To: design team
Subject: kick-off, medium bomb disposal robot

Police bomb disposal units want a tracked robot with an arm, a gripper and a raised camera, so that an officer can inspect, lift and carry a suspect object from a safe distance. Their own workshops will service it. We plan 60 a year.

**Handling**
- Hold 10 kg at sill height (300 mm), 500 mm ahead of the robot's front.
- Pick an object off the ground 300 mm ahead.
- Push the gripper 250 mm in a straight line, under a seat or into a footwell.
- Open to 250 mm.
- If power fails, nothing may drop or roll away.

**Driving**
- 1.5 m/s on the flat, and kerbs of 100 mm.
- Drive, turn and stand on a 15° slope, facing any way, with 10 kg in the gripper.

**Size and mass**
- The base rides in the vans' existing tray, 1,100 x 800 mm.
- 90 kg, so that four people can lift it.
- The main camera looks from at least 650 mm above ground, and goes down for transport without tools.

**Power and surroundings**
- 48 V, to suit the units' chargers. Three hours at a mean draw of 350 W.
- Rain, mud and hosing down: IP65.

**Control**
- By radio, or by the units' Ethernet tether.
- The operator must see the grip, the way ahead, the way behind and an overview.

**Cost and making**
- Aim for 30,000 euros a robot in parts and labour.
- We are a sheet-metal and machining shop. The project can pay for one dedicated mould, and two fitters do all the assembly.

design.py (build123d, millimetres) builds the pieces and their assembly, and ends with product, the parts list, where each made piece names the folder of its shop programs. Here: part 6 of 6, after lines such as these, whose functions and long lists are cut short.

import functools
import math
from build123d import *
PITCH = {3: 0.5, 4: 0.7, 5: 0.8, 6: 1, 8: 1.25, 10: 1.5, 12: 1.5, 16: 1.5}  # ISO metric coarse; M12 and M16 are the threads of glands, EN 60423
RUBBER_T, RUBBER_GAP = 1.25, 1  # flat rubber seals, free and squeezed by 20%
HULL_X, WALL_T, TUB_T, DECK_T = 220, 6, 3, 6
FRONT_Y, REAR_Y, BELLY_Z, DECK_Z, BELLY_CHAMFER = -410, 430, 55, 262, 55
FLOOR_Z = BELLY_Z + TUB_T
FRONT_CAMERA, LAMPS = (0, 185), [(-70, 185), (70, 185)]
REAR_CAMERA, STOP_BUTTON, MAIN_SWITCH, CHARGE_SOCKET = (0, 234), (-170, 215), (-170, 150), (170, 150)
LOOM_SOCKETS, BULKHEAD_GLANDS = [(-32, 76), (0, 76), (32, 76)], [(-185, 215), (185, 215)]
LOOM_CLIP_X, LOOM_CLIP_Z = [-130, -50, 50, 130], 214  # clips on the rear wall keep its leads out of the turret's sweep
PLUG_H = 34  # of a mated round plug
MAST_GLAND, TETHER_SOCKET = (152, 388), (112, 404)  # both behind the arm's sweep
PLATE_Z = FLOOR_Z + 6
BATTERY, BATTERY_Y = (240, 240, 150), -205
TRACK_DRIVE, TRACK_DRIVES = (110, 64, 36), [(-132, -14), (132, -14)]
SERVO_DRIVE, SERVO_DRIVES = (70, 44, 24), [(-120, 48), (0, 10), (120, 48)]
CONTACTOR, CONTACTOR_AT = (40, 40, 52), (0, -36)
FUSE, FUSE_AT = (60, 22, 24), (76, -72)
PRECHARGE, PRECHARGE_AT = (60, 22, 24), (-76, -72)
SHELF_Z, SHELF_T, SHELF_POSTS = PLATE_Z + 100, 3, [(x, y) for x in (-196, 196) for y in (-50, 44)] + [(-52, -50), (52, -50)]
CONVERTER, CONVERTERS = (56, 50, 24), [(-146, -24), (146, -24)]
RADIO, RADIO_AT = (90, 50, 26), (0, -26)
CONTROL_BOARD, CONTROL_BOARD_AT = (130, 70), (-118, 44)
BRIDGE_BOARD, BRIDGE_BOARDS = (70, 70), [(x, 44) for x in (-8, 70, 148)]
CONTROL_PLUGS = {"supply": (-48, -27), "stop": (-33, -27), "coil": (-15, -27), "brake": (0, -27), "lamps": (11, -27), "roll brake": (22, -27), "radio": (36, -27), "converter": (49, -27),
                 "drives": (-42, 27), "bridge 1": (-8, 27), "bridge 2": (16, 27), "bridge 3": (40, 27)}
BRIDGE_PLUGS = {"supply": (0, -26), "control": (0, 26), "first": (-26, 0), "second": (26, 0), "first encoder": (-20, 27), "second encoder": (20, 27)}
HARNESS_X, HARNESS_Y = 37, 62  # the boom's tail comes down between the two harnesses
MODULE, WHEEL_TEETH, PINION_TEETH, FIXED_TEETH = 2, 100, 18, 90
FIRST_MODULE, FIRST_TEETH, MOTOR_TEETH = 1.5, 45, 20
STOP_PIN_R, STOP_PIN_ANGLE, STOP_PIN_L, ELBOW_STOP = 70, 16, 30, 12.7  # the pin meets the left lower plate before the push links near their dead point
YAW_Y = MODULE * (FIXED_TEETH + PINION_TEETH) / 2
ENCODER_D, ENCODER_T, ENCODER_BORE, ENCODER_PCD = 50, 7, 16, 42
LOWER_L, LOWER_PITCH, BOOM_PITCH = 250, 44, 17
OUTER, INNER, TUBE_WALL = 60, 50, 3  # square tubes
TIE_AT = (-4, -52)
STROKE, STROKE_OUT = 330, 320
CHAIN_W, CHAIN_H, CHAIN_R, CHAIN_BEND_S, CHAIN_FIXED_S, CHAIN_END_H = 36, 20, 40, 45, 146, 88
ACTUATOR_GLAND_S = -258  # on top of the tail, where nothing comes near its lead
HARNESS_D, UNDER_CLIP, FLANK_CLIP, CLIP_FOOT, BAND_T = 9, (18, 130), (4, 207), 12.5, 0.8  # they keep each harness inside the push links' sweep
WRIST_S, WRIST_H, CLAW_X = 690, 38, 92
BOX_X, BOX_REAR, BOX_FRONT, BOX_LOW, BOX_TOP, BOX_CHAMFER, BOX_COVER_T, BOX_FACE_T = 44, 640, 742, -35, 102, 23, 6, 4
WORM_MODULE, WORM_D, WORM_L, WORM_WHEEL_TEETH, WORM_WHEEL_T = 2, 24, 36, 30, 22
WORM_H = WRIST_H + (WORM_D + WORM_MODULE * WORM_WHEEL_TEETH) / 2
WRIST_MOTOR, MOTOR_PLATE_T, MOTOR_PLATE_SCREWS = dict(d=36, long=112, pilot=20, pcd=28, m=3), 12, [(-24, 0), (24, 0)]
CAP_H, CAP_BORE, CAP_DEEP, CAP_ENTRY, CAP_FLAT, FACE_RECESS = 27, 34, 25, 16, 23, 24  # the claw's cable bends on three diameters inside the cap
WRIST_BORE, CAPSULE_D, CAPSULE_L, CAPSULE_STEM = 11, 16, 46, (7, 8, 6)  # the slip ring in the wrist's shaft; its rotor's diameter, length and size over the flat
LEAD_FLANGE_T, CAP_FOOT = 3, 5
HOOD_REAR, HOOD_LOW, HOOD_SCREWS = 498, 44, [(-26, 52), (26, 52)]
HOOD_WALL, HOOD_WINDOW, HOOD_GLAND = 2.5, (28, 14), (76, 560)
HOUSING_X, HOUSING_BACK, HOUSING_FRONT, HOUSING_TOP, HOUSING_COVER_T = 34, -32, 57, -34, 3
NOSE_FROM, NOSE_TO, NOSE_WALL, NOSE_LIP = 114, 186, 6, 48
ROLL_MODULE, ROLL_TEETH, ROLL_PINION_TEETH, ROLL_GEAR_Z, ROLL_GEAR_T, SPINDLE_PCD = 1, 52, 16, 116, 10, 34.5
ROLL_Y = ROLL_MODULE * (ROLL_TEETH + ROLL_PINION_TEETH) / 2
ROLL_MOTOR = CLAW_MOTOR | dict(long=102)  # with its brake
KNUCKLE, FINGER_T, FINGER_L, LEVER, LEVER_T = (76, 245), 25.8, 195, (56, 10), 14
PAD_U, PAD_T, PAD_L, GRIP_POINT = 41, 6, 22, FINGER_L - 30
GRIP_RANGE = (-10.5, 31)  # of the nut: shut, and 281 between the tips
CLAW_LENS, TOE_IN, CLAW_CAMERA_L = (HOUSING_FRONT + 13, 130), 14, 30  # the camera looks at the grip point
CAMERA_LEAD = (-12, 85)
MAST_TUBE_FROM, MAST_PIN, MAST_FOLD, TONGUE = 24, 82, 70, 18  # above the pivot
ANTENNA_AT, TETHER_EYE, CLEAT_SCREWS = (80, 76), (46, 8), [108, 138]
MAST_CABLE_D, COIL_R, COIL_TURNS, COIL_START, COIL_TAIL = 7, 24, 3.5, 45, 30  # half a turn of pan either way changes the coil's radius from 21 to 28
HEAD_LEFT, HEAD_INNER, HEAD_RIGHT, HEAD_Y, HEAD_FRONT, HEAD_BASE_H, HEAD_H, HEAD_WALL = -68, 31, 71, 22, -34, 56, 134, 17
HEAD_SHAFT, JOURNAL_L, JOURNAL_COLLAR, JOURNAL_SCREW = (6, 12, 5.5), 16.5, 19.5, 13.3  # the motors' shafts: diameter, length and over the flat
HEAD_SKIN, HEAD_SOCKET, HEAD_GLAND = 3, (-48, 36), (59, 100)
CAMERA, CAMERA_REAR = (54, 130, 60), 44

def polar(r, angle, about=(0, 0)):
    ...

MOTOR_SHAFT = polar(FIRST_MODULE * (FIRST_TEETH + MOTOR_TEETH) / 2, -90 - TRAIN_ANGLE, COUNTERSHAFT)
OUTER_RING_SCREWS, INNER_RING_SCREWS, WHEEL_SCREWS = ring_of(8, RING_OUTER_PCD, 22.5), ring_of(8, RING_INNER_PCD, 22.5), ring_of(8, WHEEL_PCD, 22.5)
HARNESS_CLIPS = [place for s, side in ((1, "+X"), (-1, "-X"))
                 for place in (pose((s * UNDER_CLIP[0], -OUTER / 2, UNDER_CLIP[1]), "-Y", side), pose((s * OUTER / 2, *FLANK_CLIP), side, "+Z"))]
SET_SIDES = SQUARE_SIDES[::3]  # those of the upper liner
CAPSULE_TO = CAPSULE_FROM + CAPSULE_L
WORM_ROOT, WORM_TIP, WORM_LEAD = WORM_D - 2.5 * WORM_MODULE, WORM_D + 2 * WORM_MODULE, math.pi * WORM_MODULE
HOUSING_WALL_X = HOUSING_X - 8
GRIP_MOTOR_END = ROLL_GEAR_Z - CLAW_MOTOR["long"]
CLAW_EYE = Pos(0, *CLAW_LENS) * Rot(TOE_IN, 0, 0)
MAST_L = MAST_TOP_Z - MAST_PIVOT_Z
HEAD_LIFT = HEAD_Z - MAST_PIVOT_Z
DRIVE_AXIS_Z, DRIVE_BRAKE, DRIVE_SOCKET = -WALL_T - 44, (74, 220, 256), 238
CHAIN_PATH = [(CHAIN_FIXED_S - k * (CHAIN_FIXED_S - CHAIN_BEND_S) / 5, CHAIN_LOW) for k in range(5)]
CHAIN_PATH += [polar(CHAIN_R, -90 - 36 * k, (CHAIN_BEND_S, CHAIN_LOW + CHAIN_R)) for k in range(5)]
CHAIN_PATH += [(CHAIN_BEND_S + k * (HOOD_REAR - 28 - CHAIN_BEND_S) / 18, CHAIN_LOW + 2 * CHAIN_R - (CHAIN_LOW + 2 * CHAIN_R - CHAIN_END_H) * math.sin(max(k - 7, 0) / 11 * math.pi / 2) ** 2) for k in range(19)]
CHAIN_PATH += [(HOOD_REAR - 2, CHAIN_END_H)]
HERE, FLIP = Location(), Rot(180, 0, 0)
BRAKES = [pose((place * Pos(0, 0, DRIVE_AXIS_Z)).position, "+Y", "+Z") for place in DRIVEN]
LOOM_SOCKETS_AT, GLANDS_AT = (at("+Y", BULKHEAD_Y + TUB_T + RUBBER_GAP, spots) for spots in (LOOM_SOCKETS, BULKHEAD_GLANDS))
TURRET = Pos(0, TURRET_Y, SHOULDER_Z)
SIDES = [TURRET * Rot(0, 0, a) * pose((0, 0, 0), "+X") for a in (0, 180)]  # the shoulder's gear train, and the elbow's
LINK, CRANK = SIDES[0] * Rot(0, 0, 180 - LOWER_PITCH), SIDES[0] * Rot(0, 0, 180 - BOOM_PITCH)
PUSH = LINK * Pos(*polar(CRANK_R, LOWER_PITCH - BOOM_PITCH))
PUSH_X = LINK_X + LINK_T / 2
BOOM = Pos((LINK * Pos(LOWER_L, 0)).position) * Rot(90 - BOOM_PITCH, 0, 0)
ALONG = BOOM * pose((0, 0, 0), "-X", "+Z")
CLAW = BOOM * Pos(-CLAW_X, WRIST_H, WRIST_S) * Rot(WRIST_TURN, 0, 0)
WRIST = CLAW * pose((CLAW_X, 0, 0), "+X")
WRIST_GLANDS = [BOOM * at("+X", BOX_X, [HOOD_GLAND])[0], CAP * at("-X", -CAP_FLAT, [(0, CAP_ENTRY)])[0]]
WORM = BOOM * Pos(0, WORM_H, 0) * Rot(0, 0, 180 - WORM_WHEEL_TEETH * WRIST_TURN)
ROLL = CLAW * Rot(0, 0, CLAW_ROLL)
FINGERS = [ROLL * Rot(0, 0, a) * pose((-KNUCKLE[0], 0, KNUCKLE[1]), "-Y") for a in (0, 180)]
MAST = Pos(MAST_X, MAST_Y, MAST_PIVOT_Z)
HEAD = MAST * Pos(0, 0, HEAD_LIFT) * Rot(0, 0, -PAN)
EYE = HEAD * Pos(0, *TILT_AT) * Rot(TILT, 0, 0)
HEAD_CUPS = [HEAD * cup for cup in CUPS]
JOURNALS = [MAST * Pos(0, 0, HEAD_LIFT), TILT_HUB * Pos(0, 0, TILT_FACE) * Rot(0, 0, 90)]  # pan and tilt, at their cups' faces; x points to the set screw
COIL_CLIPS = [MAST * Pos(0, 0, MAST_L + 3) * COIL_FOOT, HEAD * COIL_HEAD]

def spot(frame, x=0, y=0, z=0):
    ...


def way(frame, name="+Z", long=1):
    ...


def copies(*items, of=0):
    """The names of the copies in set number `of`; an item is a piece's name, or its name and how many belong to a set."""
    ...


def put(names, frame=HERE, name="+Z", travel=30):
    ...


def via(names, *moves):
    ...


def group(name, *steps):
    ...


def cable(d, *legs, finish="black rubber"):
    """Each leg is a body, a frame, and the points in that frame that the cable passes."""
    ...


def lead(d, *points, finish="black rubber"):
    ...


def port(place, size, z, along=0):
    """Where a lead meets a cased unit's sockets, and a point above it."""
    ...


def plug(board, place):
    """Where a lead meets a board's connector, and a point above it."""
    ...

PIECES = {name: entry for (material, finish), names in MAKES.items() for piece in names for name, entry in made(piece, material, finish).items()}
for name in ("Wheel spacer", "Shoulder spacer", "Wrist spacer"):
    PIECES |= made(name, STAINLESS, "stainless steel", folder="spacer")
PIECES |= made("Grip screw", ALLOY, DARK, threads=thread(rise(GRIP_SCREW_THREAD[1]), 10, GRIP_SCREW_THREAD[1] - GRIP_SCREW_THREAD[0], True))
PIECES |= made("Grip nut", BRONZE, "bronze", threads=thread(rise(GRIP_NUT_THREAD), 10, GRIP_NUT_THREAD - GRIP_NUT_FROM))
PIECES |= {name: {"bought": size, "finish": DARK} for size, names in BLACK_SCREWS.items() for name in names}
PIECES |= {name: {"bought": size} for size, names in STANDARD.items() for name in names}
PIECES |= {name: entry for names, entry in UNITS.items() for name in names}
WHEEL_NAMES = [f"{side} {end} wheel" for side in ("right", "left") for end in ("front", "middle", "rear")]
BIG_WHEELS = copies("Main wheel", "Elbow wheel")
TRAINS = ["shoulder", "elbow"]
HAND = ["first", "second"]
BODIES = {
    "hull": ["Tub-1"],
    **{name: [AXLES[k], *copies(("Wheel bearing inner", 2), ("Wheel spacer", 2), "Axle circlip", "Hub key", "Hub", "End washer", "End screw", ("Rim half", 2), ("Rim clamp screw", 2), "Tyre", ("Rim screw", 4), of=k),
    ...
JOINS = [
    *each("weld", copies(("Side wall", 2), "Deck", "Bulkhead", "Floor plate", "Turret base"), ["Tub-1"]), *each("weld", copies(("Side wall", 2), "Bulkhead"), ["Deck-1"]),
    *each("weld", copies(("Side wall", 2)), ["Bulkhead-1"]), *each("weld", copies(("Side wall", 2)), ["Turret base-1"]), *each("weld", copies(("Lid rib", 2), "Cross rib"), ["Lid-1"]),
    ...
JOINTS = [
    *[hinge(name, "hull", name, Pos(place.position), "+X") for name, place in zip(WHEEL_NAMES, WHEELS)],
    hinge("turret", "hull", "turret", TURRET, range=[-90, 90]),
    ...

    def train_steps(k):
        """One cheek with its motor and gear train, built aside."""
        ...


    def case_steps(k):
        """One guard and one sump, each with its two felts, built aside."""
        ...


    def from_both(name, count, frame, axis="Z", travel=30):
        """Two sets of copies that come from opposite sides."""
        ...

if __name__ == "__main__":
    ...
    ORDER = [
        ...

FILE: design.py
        group("slewing ring", put("Turret gear"), put(copies("Turret bearing outer", "Turret bearing inner")), put(("Outer ring screw", 8)), put(["@turret floor"]), put(("Inner ring screw", 8)),
              put(["@pinion case"], HERE, "-Z"), put(("Case screw", 2), HERE, "-Z", 35), put("Gear skirt", HERE, "-Z"), put(("Skirt screw", 4), HERE, "-Z")),
        group("crank", put("Crank"), *from_both("Crank bush", 1, CRANK)),
        *[group(f"push link {k + 1}", put(copies("Push link", of=k)), put(copies("Link bush", "Sleeve bush", of=k), LINK)) for k in range(2)],
        group("main wheel", put("Main wheel"), put("Wheel bush", LINK, "-Z")),
        group("elbow wheel", put("Elbow wheel"), put(["Wheel bush-2", "Stop pin-1"], LINK, "-Z")),
        group("right plate", put("Lower plate"), put("Elbow bush", LINK, "-Z"), put(["@main wheel"], LINK, "-Z"), put(("Wheel screw", len(WHEEL_SCREWS)), LINK, "-Z")),
        group("left plate", put(["Lower plate-2"]), put(["Elbow bush-2"], LINK)),
        group("boom", put("Outer tube"), put("Trunnion plate", ALONG), put("Mirrored trunnion plate", ALONG, "-Z"), put("Tie bar", BOOM, "-Y"), *from_both("Tie screw", 1, ALONG),
              *[put(copies(name, of=k), BOOM * place) for k, place in enumerate(HARNESS_CLIPS) for name in ("Harness clip", "Clip screw")]),
        train_steps(0), train_steps(1), *case_steps(0), *case_steps(1),
        group("elbow linkage", put(["@boom"]), put(["@push link 1"], LINK), put(["@push link 2"], LINK, "-Z"), *from_both("Link sleeve", 1, LINK), *from_both("Link screw", 1, LINK),
              put(["@crank"], CRANK, "-X", 110), put(["Shoulder spacer-2", "Link spacer-1"], LINK, "-Z"), put(["@elbow wheel"], LINK, "-Z"), put("Crank pin", LINK, travel=125), put("Crank circlip", LINK, "-Z"),
              put("Crank screw", CRANK, "+X", 10)),
        group("turret", put("Shoulder shaft"), put("Shoulder key", LINK, "+X", 10), put(["@right plate"], LINK, "-Z", 190), put("Shoulder spacer", LINK, "-Z", 160), put(["@elbow linkage"], LINK, "-Z", 180),
              put(["Shoulder key-2"], LINK, "+X", 10), put(["@left plate"], LINK, "-Z", 45), *from_both("Elbow pin", 1, LINK, travel=50), *from_both("Shim", 1, LINK),
              *[step for k in (1, 2) for step in (put([f"@sump {k}"], HERE, "-Z", 110), put([f"@guard {k}"], travel=110))], put(("Guard screw", 4)),
              put(["@shoulder train"], LINK, travel=200), put(["@elbow train"], LINK, "-Z", 200), *from_both("Sump screw", 2, LINK),
              put(["@slewing ring"], HERE, "-Z", 150), put(("Cheek screw", 8), HERE, "-Z"),
              put(copies("Shoulder encoder", "Shoulder encoder ring"), LINK), put(("Encoder screw", 2), LINK), put("Bearing cap", LINK, "-Z"), put(("Bearing cap screw", 2), LINK, "-Z")),
        put("Felt ring"), put(["@turret"], travel=220), put(("Base screw", 8), HERE, "-Z"),
        via("Front top plate", (0, 0, 24), (0, -130, 0)), via("Rear top plate", (0, 0, 24), (0, 130, 0)), put(copies(("Top screw", 8), ("Harness grommet", 2))),

        group("wrist motor", put("Motor plate"), put(copies("Wrist motor", "Wrist motor shaft"), BOOM, "-Z"), put(("Wrist motor screw", 4), BOOM)),
        group("wrist cover", put("Wrist cover"), put(copies("Wrist bearing outer", "Wrist bearing inner"), WRIST, "-Z")),
        group("hood", put("Motor hood"), put(("Hood insert", 2), BOOM, "-Z"), put("Hood seal", BOOM, travel=150), put("Wrist gland", WRIST_GLANDS[0]),
              via(["Hood nut-1"], way(BOOM, "-X", 7), way(BOOM, "+Z", 100))),
        group("wrist", put("Wrist box"), put(("Wrist dowel", 2), WRIST), put("Head plug", BOOM, "-Z"), put(("Plug screw", 4), BOOM, "-Z", 60), put(copies("Wrist bearing outer", "Wrist bearing inner", of=1), WRIST, travel=80), put("Wrist seal", WRIST, "-Z"),
              put("Wrist shaft", WRIST, "-Z", 100), put("Wrist spacer", WRIST, travel=80), via("Wrist key", way(WRIST, "+X", 8), way(WRIST, "+Z", 60)),
              put("Worm wheel", WRIST, travel=70), put("Wrist shim", WRIST, travel=50), {**put("Worm", BOOM, travel=115), "lead": WORM_LEAD, "at": spot(WORM, z=WRIST_S)},
              put(copies("Worm bearing outer", "Worm bearing inner"), BOOM, "-Z"), put(copies("Worm bearing outer", "Worm bearing inner", of=1), BOOM), put("Worm shim", BOOM), put("Wrist face", BOOM), put(copies(("Face screw", 4), ("Thrust screw", 2)), BOOM),
              put(["@wrist cover"], WRIST, travel=35), put(("Wrist cover screw", 6), WRIST), put("Wrist circlip", WRIST), put(copies("Wrist encoder", "Wrist encoder ring"), WRIST),
              put(copies("Wrist slip ring", "Wrist slip ring rotor"), WRIST, "-Z", 60), put("Lead tube", WRIST, travel=75), put("Wrist cap", WRIST), put(("Cap screw", 2), WRIST), put(["Wrist gland-2"], WRIST_GLANDS[1], travel=10),
              put(["@wrist motor"], BOOM, "-Z"), put(("Motor plate screw", 2), BOOM, "-Z"), put(["@hood"], BOOM, "-Z", 135), put(("Hood screw", 2), BOOM, "-Z", 150)),

        group("telescope", put("Inner tube"), put("Slider", BOOM, "-Z"), *from_both("Slider screw", 2, BOOM, "Y"), *from_both("Liner", 1, BOOM * FLIP * Rot(0, 0, 45), "Y"), put("Wiper", BOOM, travel=410), put("Collar", BOOM, travel=430),
              put(["@wrist"], BOOM, travel=60), *from_both("Head screw", 1, BOOM, "Y", 13), put(copies("Actuator", "Actuator rod"), BOOM, "-Z", 560), put("Head pin", ALONG, travel=55)),
        put(["@telescope"], BOOM, travel=560), *from_both("Collar screw", 2, ALONG), put("Tail plug", BOOM, "-Z"), put("Tail pin", ALONG, travel=70), put("Actuator gland", BOOM, "+Y"),
        *[put(copies(("Liner screw", 2), of=k), BOOM * side, "+Y", 10) for k, side in enumerate(SET_SIDES)],
        put("Cable chain", BOOM, "+Y"), put(("Chain screw", 2), BOOM, "+Y"), put(("Chain end screw", 2), BOOM, "-Z"),

        group("slip ring", put("Slip ring holder"), put(copies("Slip ring", "Slip ring rotor"), CLAW)),
        group("claw camera", put("Camera hood"), put("Claw camera", CLAW * CLAW_EYE, travel=70)),
        group("grip motor", put("Roll gear"), put(copies("Grip motor", "Grip motor shaft"), CLAW, "-Z"), put(("Grip motor screw", 4), CLAW)),
        *[group(f"finger {k + 1}", put(copies("Finger", of=k)), put([f"Finger bush-{2 * k + 1}"], place), put([f"Finger bush-{2 * k + 2}"], place, "-Z"), *[put(copies("Finger pad", of=3 * k + n), place, "+X") for n in range(3)])
          for k, place in enumerate(FINGERS)],
        group("nose", put("Nose"), put(["Roll bush-2"], CLAW, "-Z"), put(copies("Roll bearing outer", "Roll bearing inner"), CLAW, travel=60), put("Spindle spacer", CLAW, travel=55), put(copies("Roll bearing outer", "Roll bearing inner", of=1), CLAW),
              put("Nose cap", CLAW), put(("Nose cap screw", 4), CLAW), put("Spindle", CLAW, travel=70), put(copies("Thrust bearing", "Thrust bearing race"), CLAW, "-Z", 40), put("Grip screw", CLAW, "-Z", 100),
              put(["@grip motor"], CLAW, "-Z"), put(("Roll gear screw", 4), CLAW, "-Z"), put("Grip wiper", CLAW)),
        group("claw", put("Claw housing"), put(copies("Roll bush", ("Nose dowel", 2)), CLAW), put("Camera grommet", CLAW, "+Y"), put(["@claw camera"], CLAW, "+Y"), put(("Camera hood screw", 2), CLAW, "+Y", 40), put("Claw vent", CLAW, "-Z")),
        put(["@claw"], CLAW, "-X"), put(("Flange screw", 6), CLAW, "-X", 70), via(copies("Roll motor", "Roll motor shaft"), way(CLAW, "-Z", 18.5), way(CLAW, "-X", 50)), put(("Roll motor screw", 4), CLAW), put("Roll pinion", CLAW),
        put(["@slip ring"], CLAW, "-X", 70), put(("Holder screw", 2), CLAW, "-X", 70), put(["@nose"], CLAW, travel=100), put(("Nose screw", 4), CLAW, travel=90),
        put("Claw cover", CLAW, "-X"), put(("Claw cover screw", 4), CLAW, "-X"),
        group("fingers", put("Grip nut"), *[step for k, place in enumerate(FINGERS) for step in (put([f"@finger {k + 1}"], place, "+Y"), put(copies(("Finger link", 2), of=k), place, "+Y", 50), put(copies(("Finger pin", 2), of=k), place))]),
        put(["@fingers"], ROLL, travel=60), put("Stop washer", ROLL), put("Stop screw", ROLL), put("Grip plug", ROLL),
        put("Palm plate", ROLL, "+Y"), put(["Palm plate-2"], ROLL, "-Y"), *from_both("Palm screw", 2, ROLL, "Y"),
        *[step for k, place in enumerate(FINGERS) for step in (put(copies("Knuckle pin", of=k), place, travel=60), put(copies("Knuckle nut", of=k), place, "-Z"))],

        put("Mast bracket"), put(("Mast screw", 4)), put("Mast stay", HERE, "-X", 15), put(("Stay screw", 2), HERE, "-X"),
        # Each journal's set screw is started here, and tightened through its hole in the housing with the axis at its middle
        *[group(name, put(journal), group(f"{name} cup", put(copies("Bearing cup", of=k)), put(copies("Head bearing outer", "Head bearing inner", of=k), JOURNALS[k])), put([f"@{name} cup"], JOURNALS[k]),
                put(copies("Head circlip", of=k), JOURNALS[k]), put(copies("Journal screw", of=k), JOURNALS[k], "+X")) for k, (name, journal) in enumerate((("pan", "Pan spigot"), ("tilt", "Tilt hub")))],
        group("head", put("Head housing"), put(("Head insert", 4), HEAD, "+X"), put("Coil insert", HEAD, "-Z"), *[put(copies(("Cup insert", 4), of=k), place, "-Z") for k, place in enumerate(HEAD_CUPS)],
              put(copies("Head socket", "Head gland"), HEAD, "+Y"), via(copies("Head socket nut", "Head gland nut"), way(HEAD, "-Y", 9), way(HEAD, "+X", 135)),
              via(copies("Head motor", "Head motor shaft"), (0, 0, HEAD_SHAFT[1] + 0.5), way(HEAD, "+X", 135)),
              put(("Pan motor screw", 2), HEAD, "-Z"), put(copies("Head motor", "Head motor shaft", of=1), HEAD, "+X", 45), put(("Tilt motor screw", 2), HEAD, "-X"),
              put(["@pan"], HEAD, "-Z"), *[via(copies(("Cup screw", 2), of=k), (0, 0, -10), way(HEAD, side, 70)) for k, side in enumerate(("-X", "+X"))],
              put(["@tilt"], HEAD, "-X"), put(copies(("Cup screw", 4), of=1), HEAD, "-X"),
              put("Camera plate", HEAD, "-X"), put(("Tilt hub screw", 3), HEAD, "-X"), put(copies("Mast camera", "Mast camera lens"), HEAD, "-X"), put(("Camera screw", 2), HEAD, "+X"),
              put("Access plug", HEAD, "+Y"), put("Head lid", HEAD, "+X"), put(("Head lid screw", 4), HEAD, "+X"), put(["Coil clip-2"], HEAD, "-Z"), put(["Coil screw-2"], HEAD, "-Z")),
        group("mast", put("Mast tube"), put("Mast foot", HERE, "-Z", 130), put("Antenna bracket"), put("Cable cleat", HERE, "+X"), put(("Cleat screw", 2), HERE, "+X"),
              put("Antenna"), put(copies("Antenna nut", "Tether gland"), HERE, "-Z"), put("Tether nut"), put("Coil clip"), put("Coil screw"), put(["@head"], travel=40), put("Spigot screw", HERE, "+Y")),
        put(["@mast"], travel=40), put("Mast pivot", HERE, "+X", 55), put("Pivot nut", HERE, "-X"), put("Lock pin", HERE, "-X", 50), put("Hatch", HERE, "+Y"), put(("Hatch screw", 4), HERE, "+Y"),
    ]

    # Supply rails; every return goes to the fuse block's negative bar, and none through the hull
    #   48 V, 60 A: battery > 60 A fuse > contactor > two track controllers, three joint controllers and the motor converter. Their supply current is set to 19 A a track and 3 A a joint;
    #     with 7 A for the motor converter and 2 A for the control converter that is 56 A. The motors' peaks (40 and 10 A) come at low speed, where the supply's share is small
    #   48 V, 5.5 A: 60 A fuse > precharge module > the drives' capacitors. The motor converter is held off, so only the controllers' 6 W flow, and drop 1.6 V on an empty pack of 39 V;
    #     the contactor closes once they report 90% of the voltage that the battery reports, by its CAN lead. The control board then starts the converter, by the converter's remote lead
    #   48 V, 3 A: battery > 3 A fuse > rear loom > main switch > control converter
    #   48 V, 10 A: charge socket > rear loom > 10 A fuse > battery
    #   24 V, 12 A: contactor > motor converter > three bridge boards, and by the brake lead the brake supply of each of the five 48 V controllers (2 A in all)
    #   12 V, 8 A: control converter > control board, 4 A > contactor and precharge coils, wrist and roll brakes, radio, four cameras, two lamps and the two CAN encoders
    #   5 V, 1 A: the 24 V, or during a stop the control board's 12 V > a regulator on each bridge board > a 0.2 A resettable fuse for each of its two encoders; no rail of the processor leaves the dry bay
    # Drivers and inputs
    #   track motors with brakes and encoders: a track controller each, by their own leads
    #   turret, shoulder and elbow motors with brakes and encoders: a joint controller each, by the motor loom through the middle bulkhead socket and the turret bearing
    #   telescope and wrist motors: bridge board 1, by the arm's first harness, limited to 5.6 A each; the wrist's brake: the control board's brake output, by the same harness
    #   roll and grip motors: bridge board 2, by the arm's second harness, limited to 0.85 A (6 N m on the gearhead, 20 at the claw) and 2.3 A; the roll's brake: its own output on the control board
    #     all 25 cores of the claw pass the wrist's slip ring, and the grip's 11 the roll's too; its motor has two rings a pole
    #   pan and tilt motors: bridge board 3, by the mast cable and the head's socket, limited to 0.26 A each
    #   the control board sets each motor's limit, gives each bridge two timer outputs, and reads each motor's current, so the grip's force is measured
    #   shoulder and wrist encoders: CAN on the control board, by the second harness; the small motors' absolute encoders: BiSS-C with a checksum, through an RS-422 transceiver
    #     each on their bridge boards, by plugs and screened twisted pairs of their own; an axis whose readings fail the checksum is stopped
    #   cameras: the radio's four video inputs, by the second harness, the mast cable, the rear loom and the nose lead
    #   stop button, by the rear loom: its first contact, in series with the stop relay, feeds both coils and the brakes of wrist and roll; its second feeds the five controllers' safe torque off
    #     and lets the bridges run. Either cuts all eleven drives and lets the brakes fall in. The contactor's mirror contact is read before each start
    # The cores of a lead or loom are drawn as one round cable, and the plugs inside hull and housings are left off
    TOP = SHELF_Z + SHELF_T
    RED, GREY = "red rubber", "grey rubber"
    contactor, fuse, precharge = (functools.partial(port, place, size, PLATE_Z) for place, size in ((CONTACTOR_AT, CONTACTOR), (FUSE_AT, FUSE), (PRECHARGE_AT, PRECHARGE)))
    track = lambda k, along: port(TRACK_DRIVES[k], TRACK_DRIVE, PLATE_Z, along)
    servo = lambda k, along: port(SERVO_DRIVES[k], SERVO_DRIVE, PLATE_Z, along)
    source = lambda k, along: port(CONVERTERS[k], CONVERTER, TOP, along)
    radio = lambda along: port(RADIO_AT, RADIO, TOP, along)
    control = lambda name: plug(CONTROL_BOARD_AT, CONTROL_PLUGS[name])
    bridge = lambda k, name: plug(BRIDGE_BOARDS[k], BRIDGE_PLUGS[name])
    MOTOR_PLUGS = ["first", "second", "first encoder", "second encoder"]
    to_socket = lambda k: [(LOOM_SOCKETS[k][0], 66, 79), spot(LOOM_SOCKETS_AT[k], z=-11)]
    into_well = lambda k: [spot(LOOM_SOCKETS_AT[k], z=PLUG_H), (24 * (k - 1), 148, 70), *[(14 * (k - 1), y, z) for y, z in ((172, 63), (222, 63), (247, 72), (255, 92))]]
    PACK = (70, BATTERY_Y + 85, FLOOR_Z + BATTERY[2] + 16)
    PACK_SIGNAL = (PACK[0] - 6, PACK[1] - 10, PACK[2])  # the CAN pins of the pack's socket, behind its two poles
    LOOM_END, BAY_SPLICE, REAR_SPLICE, MAST_SPLICE = (0, 0, -128), (-185, 50, 215), (-182, 320, 205), (185, 50, 215)
    NEGATIVE, SHORT_BACK, LONG_BACK = [*fuse(-26), (40, -58, 120), (32, -40, 150)], 24 - RUBBER_GAP, 44 - RUBBER_GAP
    ARM_SPLICES, BOOM_SPLICES, BRAKE_SPLICE = [(36, 6, 226), (76, 6, 226)], [(s * 19, -44, -66) for s in (-1, 1)], (-56, 4, 128)
    HOOD_SPLICE, HEAD_SPLICE, CAP_X = (24, 88, 530), (-44, 10, 45), BOX_X + ENCODER_T + LEAD_FLANGE_T + CAP_ENTRY
    CHAIN_RUN = [(h, s) for s, h in CHAIN_PATH]
    COIL_LOW, COIL_HIGH, COIL_STEPS = MAST_L + 3 + MAST_CABLE_D / 2, HEAD_LIFT - MAST_CABLE_D / 2, round(8 * COIL_TURNS)
    COIL = [(*polar(COIL_R, COIL_START - 45 * k), COIL_LOW + (COIL_HIGH - COIL_LOW) * k / COIL_STEPS) for k in range(COIL_STEPS)]
    in_clip = lambda *along: [(0, y, MAST_CABLE_D / 2) for y in along]
    on_wall = lambda clips, up: [(x + end, REAR_Y - TUB_T - HARNESS_D / 2, LOOM_CLIP_Z + up) for x in clips for end in (-5, 5)]

    CABLES = [
        lead(8, PACK, (72, -112, 240), (80, -88, 236), (88, -71, 205), (92, -69, 130), *fuse(16)[::-1], finish=RED),
        lead(8, *fuse(-16), (48, -62, 136), (24, -38, 142), *contactor(10)[::-1], finish=RED),
        *[lead(7, *contactor(s * 4), (s * 40, -8, 146), (s * 84, 10, 138), *track(k, -s * 30)[::-1], finish=RED) for k, s in enumerate((-1, 1))],
        *[lead(5, *contactor(-10), ((SERVO_DRIVES[k][0] - 30) / 2, SERVO_DRIVES[k][1] / 2, 142), *servo(k, -20)[::-1], finish=RED) for k in range(3)],
        *[lead(8, *track(k, s * 10), (s * 134, -14, 138), (s * 116, -50, 148), (s * 108, -70, 176), (s * 112, -72, 222), (s * 130, -76, 249), (s * 156, -82, 249), spot(BRAKES[1 - k], 64, 0, DRIVE_SOCKET),
               spot(BRAKES[1 - k], DRIVE_BRAKE[0] / 2 + 8, 0, DRIVE_SOCKET)) for k, s in enumerate((-1, 1))],
        lead(5, *contactor(-12), (-50, -26, 142), (-84, -24, TOP), (-96, -16, 202), *source(0, 16)[::-1], finish=RED),
        lead(3, *fuse(-8), (40, -72, 112), (-30, -72, 112), *precharge(16)[::-1], finish=RED),
        lead(3, *precharge(0), (-64, -66, 120), (-40, -60, 134), (-20, -38, 138), *contactor(-6)[::-1], finish=RED),
        lead(4, *source(0, -18), (-128, -16, 212), (-94, -30, 200), (-88, -34, TOP), (-74, -18, 140), BRAKE_SPLICE, finish=RED),
        *[lead(3, BRAKE_SPLICE, ((BRAKE_SPLICE[0] + to[0][0]) / 2, (BRAKE_SPLICE[1] + to[0][1]) / 2 + 4, 130), *to[::-1], finish=RED)
          for to in (track(0, -26), track(1, 26), *[servo(k, 13) for k in range(3)])],
        lead(8, (58, *PACK[1:]), (58, -112, 240), (60, -88, 236), (60, -71, 205), (52, -69, 130), *fuse(-26)[::-1]),
        *[lead(7, *NEGATIVE, (s * 36 + 12, -18, 153), (s * 76, 12, 148), *track(k, -s * 42)[::-1]) for k, s in enumerate((-1, 1))],
        *[lead(5, *NEGATIVE, ((SERVO_DRIVES[k][0] + 10) / 2, SERVO_DRIVES[k][1] / 2 + 6, 151), *servo(k, -28)[::-1]) for k in range(3)],
        *[lead(5, *NEGATIVE, (s * 62 + 8, -32, 144), (s * 86, -30, TOP), (s * 98, -20, 206), *source(k, -s * 22)[::-1]) for k, s in enumerate((-1, 1))],
        lead(6, *fuse(0), (78, -46, 132), (50, -24, 155), (-48, -28, 155), (-80, -12, TOP), (-98, 0, 212), (-160, 24, 228), BAY_SPLICE, finish=RED),
        lead(4, BAY_SPLICE, (-150, 14, 234), (0, 0, 238), (108, -4, 224), *source(1, -12)[::-1], finish=RED),
        lead(4, *control("stop"), (-160, 22, 214), BAY_SPLICE, finish=GREY),
        lead(4, *radio(-20), (-42, -2, 226), (-130, 14, 230), BAY_SPLICE, finish=GREY),
        lead(4, *source(1, 10), (60, 4, 224), (-100, 10, 224), *control("supply")[::-1], finish=RED),
        *[lead(4, *source(0, -6 * k), ((BRIDGE_BOARDS[k][0] - 146) / 2, 6, 214 + 5 * k), *bridge(k, "supply")[::-1], finish=RED) for k in range(3)],
        *[lead(4, *control(f"bridge {k + 1}"), ((BRIDGE_BOARDS[k][0] - 110) / 2, 72, 214 + 5 * k), *bridge(k, "control")[::-1], finish=GREY) for k in range(3)],
        *[lead(4, *bridge(k, name), ARM_SPLICES[k]) for k in range(2) for name in MOTOR_PLUGS],
        lead(4, *control("drives"), (-130, 56, 221), (-60, 36, 222), (20, 18, 226), ARM_SPLICES[1], finish=GREY),
        lead(4, *radio(38), (52, -2, 220), ARM_SPLICES[1], finish=GREY),
        lead(3, *control("coil"), (-104, -4, 204), (-88, -14, TOP), (-54, -18, 134), *contactor(-14)[::-1], finish=GREY),
        lead(3, *control("coil"), (-108, -2, 208), (-91, -20, TOP), (-92, -50, 122), *precharge(-16)[::-1], finish=GREY),
        *[lead(3, *control(name), (-60, 10 + 4 * k, 230), ARM_SPLICES[k], finish=GREY) for k, name in enumerate(("brake", "roll brake"))],
        lead(3, *control("converter"), (-100, 2, 220), *source(0, 6)[::-1], finish=GREY),
        lead(3, *track(1, 20), (146, -20, 122), (104, -52, 134), (76, -71, 170), (73, -71, 205), (70, -88, 240), (65, -112, 249), (64, -127, 241), PACK_SIGNAL, finish=GREY),
        lead(4, *control("radio"), (-56, 6, 214), *radio(-30)[::-1], finish=GREY),
        lead(4, *control("drives"), (-130, 30, 218), (-92, -22, 200), (-80, -32, TOP), (-96, -16, 130), *track(0, 14)[::-1], finish=GREY),
        *[lead(4, *a, ((a[0][0] + b[0][0]) / 2, (a[0][1] + b[0][1]) / 2, 124), *b[::-1], finish=GREY)
          for a, b in ((track(0, 0), servo(0, 0)), (servo(0, 6), servo(1, -6)), (servo(1, 6), servo(2, -6)), (servo(2, 0), track(1, 0)))],
        *[lead(4, *control("lamps"), (-92, -40, 240), (-70, -110, 248), (x * 0.6, -270, 248), (x * 0.9, -325, 232), (x, -352, 200), (x, -370, z), (x, FRONT_Y + SHORT_BACK, z)) for x, z in LAMPS],
        lead(4, *radio(-10), (-26, -50, 228), (-36, -300, 224), (-10, -352, 200), (0, -370, FRONT_CAMERA[1]), (0, FRONT_Y + SHORT_BACK, FRONT_CAMERA[1])),
        lead(10, BAY_SPLICE, (-185, 80, 215), (-185, 200, 215), REAR_SPLICE),
        *[lead(5, REAR_SPLICE, (x, 362, z), (x, REAR_Y - LONG_BACK, z)) for x, z in (STOP_BUTTON, MAIN_SWITCH)],
        lead(4, REAR_SPLICE, (-156, 376, 214), (-155, 409, 215), (-148, 418, 216), *on_wall(LOOM_CLIP_X[:2], 2), (-31, 422, 220), (-17, 417, 228), (REAR_CAMERA[0] - 9, REAR_Y - SHORT_BACK + 4, REAR_CAMERA[1])),
        lead(4, REAR_SPLICE, (-156, 376, 210), (-155, 409, 211), (-148, 418, 212), *on_wall(LOOM_CLIP_X, -2), (150, 419, 210), (160, 398, 196), (164, 384, 174), (168, 392, 156), (CHARGE_SOCKET[0], REAR_Y - SHORT_BACK, CHARGE_SOCKET[1])),

        *[lead(6, *servo(k, 20), (SERVO_DRIVES[k][0] / 2 + 10, 44, 116), (0, 46, 92), *to_socket(1)) for k in range(3)],
        *[lead(HARNESS_D, ARM_SPLICES[k], (82, -26, 196), (84, -24 - 8 * s, 156), (62, 6, 124), (s * 22 + 12, 40, 96), *to_socket(1 + s)) for k, s in enumerate((-1, 1))],
        cable(HARNESS_D, ("hull", HERE, *into_well(1)), ("turret", TURRET, (0, 0, -150), LOOM_END)),
        *[cable(6, ("turret", side, (0, LOOM_END[2], 0), (8, -102, -6), (MOTOR_SHAFT[0], -94, -16), (76, -104, -30), (86, -124, -50), (80, MOTOR_SHAFT[1], -64), (MOTOR_SHAFT[0] + 26, MOTOR_SHAFT[1], -65.5))) for side in SIDES],
        cable(6, ("turret", TURRET, LOOM_END, (0, 8, -96), (20, 52, -70), (42, 92, -54), (40, YAW_Y - 2, -50), (26, YAW_Y, -49.5))),
        *[cable(HARNESS_D, ("hull", HERE, *into_well(1 + s)),
                ("turret", TURRET, (s * 13, 0, -130), (s * 20, 30, -74), (s * 35, 58, -36), (s * HARNESS_X, HARNESS_Y, -7), (s * HARNESS_X, 48, 28), (s * 36, 10, 46)),
                ("lower link", TURRET, (s * 36, -70, 62)), ("boom", BOOM, BOOM_SPLICES[s > 0])) for s in (-1, 1)],
        *[cable(HARNESS_D, ("boom", BOOM, BOOM_SPLICES[s > 0], (s * 18, -41, -30), (s * 18, -41, TIE_AT[0]), (s * 18, -36, 90), (s * UNDER_CLIP[0], -34.6, UNDER_CLIP[1]), (s * 27, -34.6, 160), (s * 33.5, -30, 182), (s * 35, -18, 199),
                 (s * 34.6, *FLANK_CLIP), (s * 34.5, 24, 200), (s * 29, 35, 186), (s * 16, 39, 166), *[(s * 6.5, *p) for p in CHAIN_RUN[:14:2]]),
                ("extension", BOOM, *[(s * 6.5, *p) for p in CHAIN_RUN[-7::3]], (s * 6.5, CHAIN_END_H, HOOD_REAR + 8))) for s in (-1, 1)],
        cable(4, ("turret", TURRET, (13, 0, -124), (30, -6, -116), (68, -14, -114), (95, -24, -100), (111, -20, -62), (109, -4, -36), (108, 0, -25))),
        cable(5, ("boom", BOOM, BOOM_SPLICES[0], (-31, -30, -80), (-33, 0, -94), (-32, 26, -116), (-25, 33, -150), (-24, 38, -200), (-17, 58, -228), (-5, 64, -248),
                  *[(0, h, ACTUATOR_GLAND_S) for h in (OUTER / 2 + 19, OUTER / 2, 17)])),
        # The harnesses' sheaths end behind the hood's seal; the claw's lead lies still in the lead tube, and the slip ring takes the wrist's turn
        *[cable(3, ("extension", BOOM, (s * 6.5, CHAIN_END_H, HOOD_REAR + 8), (10 + s * 2, 92, HOOD_REAR + 13), (20, 92, HOOD_REAR + 20), HOOD_SPLICE)) for s in (-1, 1)],
        cable(3, ("extension", BOOM, HOOD_SPLICE, (30, 82, 528), (26, WORM_H, 524), (WRIST_MOTOR["d"] / 2, WORM_H, 524))),
        cable(6, ("extension", BOOM, HOOD_SPLICE, (23, 84, 544), (28, 78, 556), *[(x, *HOOD_GLAND) for x in (BOX_X - 6, BOX_X + 19)], (77, 74, 566), (83, 68, 582), (80, 54, 606), (72, 40, 630),
                  *[(CAP_X, WRIST_H, s) for s in (WRIST_S - CAP_FLAT - 19, WRIST_S - 18)], (CAP_X - 5.3, WRIST_H, WRIST_S - 5.3), *[(x, WRIST_H, WRIST_S) for x in (CAP_X - 18, BOX_X, CAPSULE_TO + CAPSULE_STEM[1])])),
        cable(4, ("claw", CLAW, (HOUSING_WALL_X, 0, 0), (9, 0, 0))),
        cable(3, ("claw", CLAW, (HOUSING_WALL_X, 3, -4), (18, 7, -7), (8, 20, -12), (2, 31, -7), (0, ROLL_Y, NOSE_FROM - NOSE_WALL - ROLL_MOTOR["long"]))),
        cable(3, ("claw", CLAW, (HOUSING_WALL_X, 4, 2), (17, 8, 2), (2, 17, 0), (-15, 26, 4), (-20, 36, 22), (-20, 40, 62), (-13, 46, 80), *[(CAMERA_LEAD[0], HOUSING_FRONT + y, CAMERA_LEAD[1]) for y in (-5, 3)], (-9, HOUSING_FRONT + 15, 83)),
              ("claw", CLAW * CLAW_EYE, (-1, 0, -CLAW_CAMERA_L - 12), (0, 0, -CLAW_CAMERA_L))),
        cable(2, ("palm", ROLL, (4, 0, 22), (7, 0, 25), (8, 0, 29), (8, 0, GRIP_MOTOR_END))),

        *[lead(4, *start, (170, 26, 226), MAST_SPLICE, finish=GREY) for start in (*[bridge(2, name) for name in MOTOR_PLUGS], radio(10), radio(28))],
        lead(4, MAST_SPLICE, (182, 80, 215), (182, 115, 215), (182, 300, 198), (174, 385, 206), (162, 410, 213), (148, 420, 216), *on_wall(LOOM_CLIP_X[-1:], 2)[::-1], (115, 420, 220), (110, 414, 227),
             (*TETHER_SOCKET, DECK_Z - SHORT_BACK)),
        # The mast cable is a spiral cable with straight ends; its coil lies round the pan spigot between two clips, and winds up or opens as the head pans
        cable(MAST_CABLE_D, ("hull", HERE, MAST_SPLICE, (187, 80, 215), (187, 300, 205), (162, 372, 214), (150, 388, 248), (150, 388, 290), (152, 392, 340)),
              ("mast", MAST, (-34, -10, 140), (-20, 4, 205), (-22, 30, 245), (-31, 60, 277), (-32, 66, 297), (-26, 60, 312)), ("mast", COIL_CLIPS[0], *in_clip(-14, 0, 14)), ("mast", MAST, *COIL[:-1]),
              ("head", COIL_CLIPS[1], *in_clip(COIL_TAIL, 14, 0, -14)), ("head", HEAD, (-62, 20, -6), (-58, 54, -10), (-53, 73, -3), (-50, 79, 13), (-48, 73, 29), (HEAD_SOCKET[0], HEAD_Y + PLUG_H, HEAD_SOCKET[1]))),
        *[cable(d, ("head", HEAD, (HEAD_SOCKET[0], HEAD_Y - 8, HEAD_SOCKET[1] + 3), HEAD_SPLICE, *rest)) for d, rest in ((3, [(-52, 3, 46), (-56, 0, 38.5)]), (3, [(-26, 4, 47), (30, -6, 47), (56, -14, 52)]))],
        cable(4, ("head", HEAD, HEAD_SPLICE, (-26, 11, 47), (30, 6, 46), (50, 7, 47), (58, 7, 58), (59, 6, 90), (59, 9, 98), *[(HEAD_GLAND[0], y, HEAD_GLAND[1]) for y in (HEAD_Y - 6, HEAD_Y + 19)], (50, 60, 100), (24, 70, 100)),
              ("camera", EYE, (4, 66, -6), (0, CAMERA_REAR, -6))),
        cable(4, ("hull", HERE, MAST_SPLICE, (184, 80, 219), (184, 300, 212), (166, 374, 220), (156, 388, 250), (156, 388, 290), (176, 432, 318)),
              ("mast", MAST, (16, 22, 56), (22, 7, 80), (22, 6.5, 92), (22, 6.5, 123), (22, 6.5, 154), (22, 6.5, 180), (24, 14, 236), (52, 46, 250), (*ANTENNA_AT, MAST_L - 38), (*ANTENNA_AT, MAST_L - 17))),
        cable(4, ("hull", HERE, (*TETHER_SOCKET, DECK_Z + RUBBER_GAP + 16), (TETHER_SOCKET[0] + 3, TETHER_SOCKET[1], DECK_Z + 60)),
              ("mast", MAST, (-37, -18, 272), (-24, -34, 308), (4, -41, 327), (32, -27, 334), (43, -6, 334), (45.5, 5, 330), *[(*TETHER_EYE, MAST_L + z) for z in (10, 0, -19, -30)]),
              ("hull", HERE, (262, 470, 470), (310, 570, 230), (350, 660, 30), (375, 720, 2))),  # the tether ends where it meets the ground
    ]

    product = {
        "name": "Medium tracked bomb disposal robot",
        "yearly": 60,
        "pieces": PIECES,
        "bodies": BODIES,
        "joins": JOINS,
        "joints": JOINTS,
        "stops": [{"joint": "telescope", "at": end, "between": ["Actuator rod-1", "Actuator-1"]} for end in (-STROKE_OUT, STROKE - STROKE_OUT)]
                 + [{"joint": "elbow", "at": ELBOW_STOP, "between": ["Stop pin-1", "Lower plate-2"]}, {"joint": "grip", "at": GRIP_RANGE[1], "between": ["Grip nut-1", "Stop washer-1"]}]
                 + [{"joint": "mast fold", "at": end, "between": ["Mast foot-1", "Mast bracket-1"]} for end in (0, MAST_FOLD)],
        "loops": [{"between": [f"{side} push link", "boom"], "at": spot(PUSH, LOWER_L, 0, s * PUSH_X), "axis": [1, 0, 0]} for side, s in (("right", 1), ("left", -1))]
                 + [{"between": [f"{name} finger link", f"{name} finger"], "at": spot(place, *LEVER), "axis": way(place)} for name, place in zip(HAND, FINGERS)],
        "couples": [
            *[{"follows": WHEEL_NAMES[k], "drive": WHEEL_NAMES[k - k % 3], "between": [f"Tyre-{k + 1}", f"Tyre-{k - k % 3 + 1}"], "belt": f"Track belt-{k // 3 + 1}"} for k in (1, 2, 4, 5)],
            {"follows": "turret rotor", "drive": "turret", "ratio": FIXED_TEETH / PINION_TEETH, "between": ["Yaw pinion-1", "Turret gear-1"]},
            *[{"follows": f"{name} countershaft", "drive": drive, "ratio": -WHEEL_TEETH / PINION_TEETH, "between": [f"Countershaft-{k + 1}", BIG_WHEELS[k]]} for k, (name, drive) in enumerate(zip(TRAINS, ("shoulder", "crank")))],
            *[{"follows": f"{name} rotor", "drive": f"{name} countershaft", "ratio": -FIRST_TEETH / MOTOR_TEETH, "between": copies("Motor pinion", "First gear", of=k)} for k, name in enumerate(TRAINS)],
            {"follows": "worm", "drive": "wrist", "ratio": WORM_WHEEL_TEETH, "between": ["Worm-1", "Worm wheel-1"]},
            {"follows": "roll rotor", "drive": "wrist roll", "ratio": -ROLL_TEETH / ROLL_PINION_TEETH, "between": ["Roll pinion-1", "Roll gear-1"]},
            {"follows": "grip screw", "drive": "grip", "ratio": -360 / PITCH[10], "between": ["Grip screw-1", "Grip nut-1"]},
        ],
        "slings": [["Cable chain-1", "boom", "extension"]],  # a chain of links, drawn as one piece that bends
        # The robot runs on its belts, which the front tyres drive by friction; belts and clips are drawn standing still
        "rolls": {"along": [0, -1, 0], "wheels": [[name, f"Tyre-{k + 1}"] for k, name in enumerate(WHEEL_NAMES) if k % 3 == 0]},
        "drives": [
            *[{"joint": WHEEL_NAMES[3 * k], "by": copies("Track motor", "Track motor output", of=k), "rated": 50, "peak": 100, "speed": 780, "brake": True} for k in range(2)],
            {"joint": "turret", "by": copies("Turret motor", "Turret motor shaft"), "rated": 115, "peak": 160, "speed": 15, "brake": True},
            {"joint": "shoulder", "by": copies("Arm motor", "Arm motor shaft"), "rated": 280, "peak": 400, "speed": 10, "brake": True},
            {"joint": "elbow", "by": copies("Arm motor", "Arm motor shaft", of=1), "rated": 280, "peak": 400, "speed": 10, "brake": True, "with": "shoulder"},
            {"joint": "telescope", "by": copies("Actuator", "Actuator rod"), "rated": 1000, "peak": 1500, "speed": 20},
            {"joint": "wrist", "by": copies("Wrist motor", "Wrist motor shaft"), "rated": 60, "peak": 95, "speed": 15, "brake": True},
            {"joint": "wrist roll", "by": copies("Roll motor", "Roll motor shaft"), "rated": 13, "peak": 20, "speed": 30, "brake": True},
            {"joint": "grip", "by": copies("Grip motor", "Grip motor shaft"), "rated": 1100, "peak": 3000, "speed": 3},
            {"joint": "pan", "by": copies("Head motor", "Head motor shaft"), "rated": 1, "peak": 2, "speed": 45},
            {"joint": "tilt", "by": copies("Head motor", "Head motor shaft", of=1), "rated": 1, "peak": 2, "speed": 45},
        ],
        "tools": [{"on": "Spindle-1", "at": spot(ROLL, z=KNUCKLE[1] + GRIP_POINT), "payload_kg": 10}],
        "cables": CABLES,
        "order": ORDER,
        "show": [
            {"move": {"roll": 0, "telescope": -220, "shoulder": 25, "elbow": -10, "grip": 24, "wrist": 30, "pan": 50, "tilt": 20}, "seconds": 1},
            {"move": {"roll": 400, "pan": 0, "tilt": 0}, "seconds": 1},
            {"move": {"telescope": 0, "shoulder": 0, "elbow": -14, "wrist": 5, "wrist roll": -12, "tilt": -12}, "seconds": 1.2},
            {"move": {"grip": -3}, "seconds": 0.6},
            {"move": {"shoulder": 45, "elbow": -32, "telescope": -120, "wrist": 40, "wrist roll": 168, "tilt": 15}, "seconds": 1.2},
            {"move": {"roll": 0, "turret": 70, "pan": 40}, "seconds": 1.4},
        ],
        "spec": {"grams": 90000, "volts": 48, "watts": 350, "run_hours": 3, "ip": 65},
    }
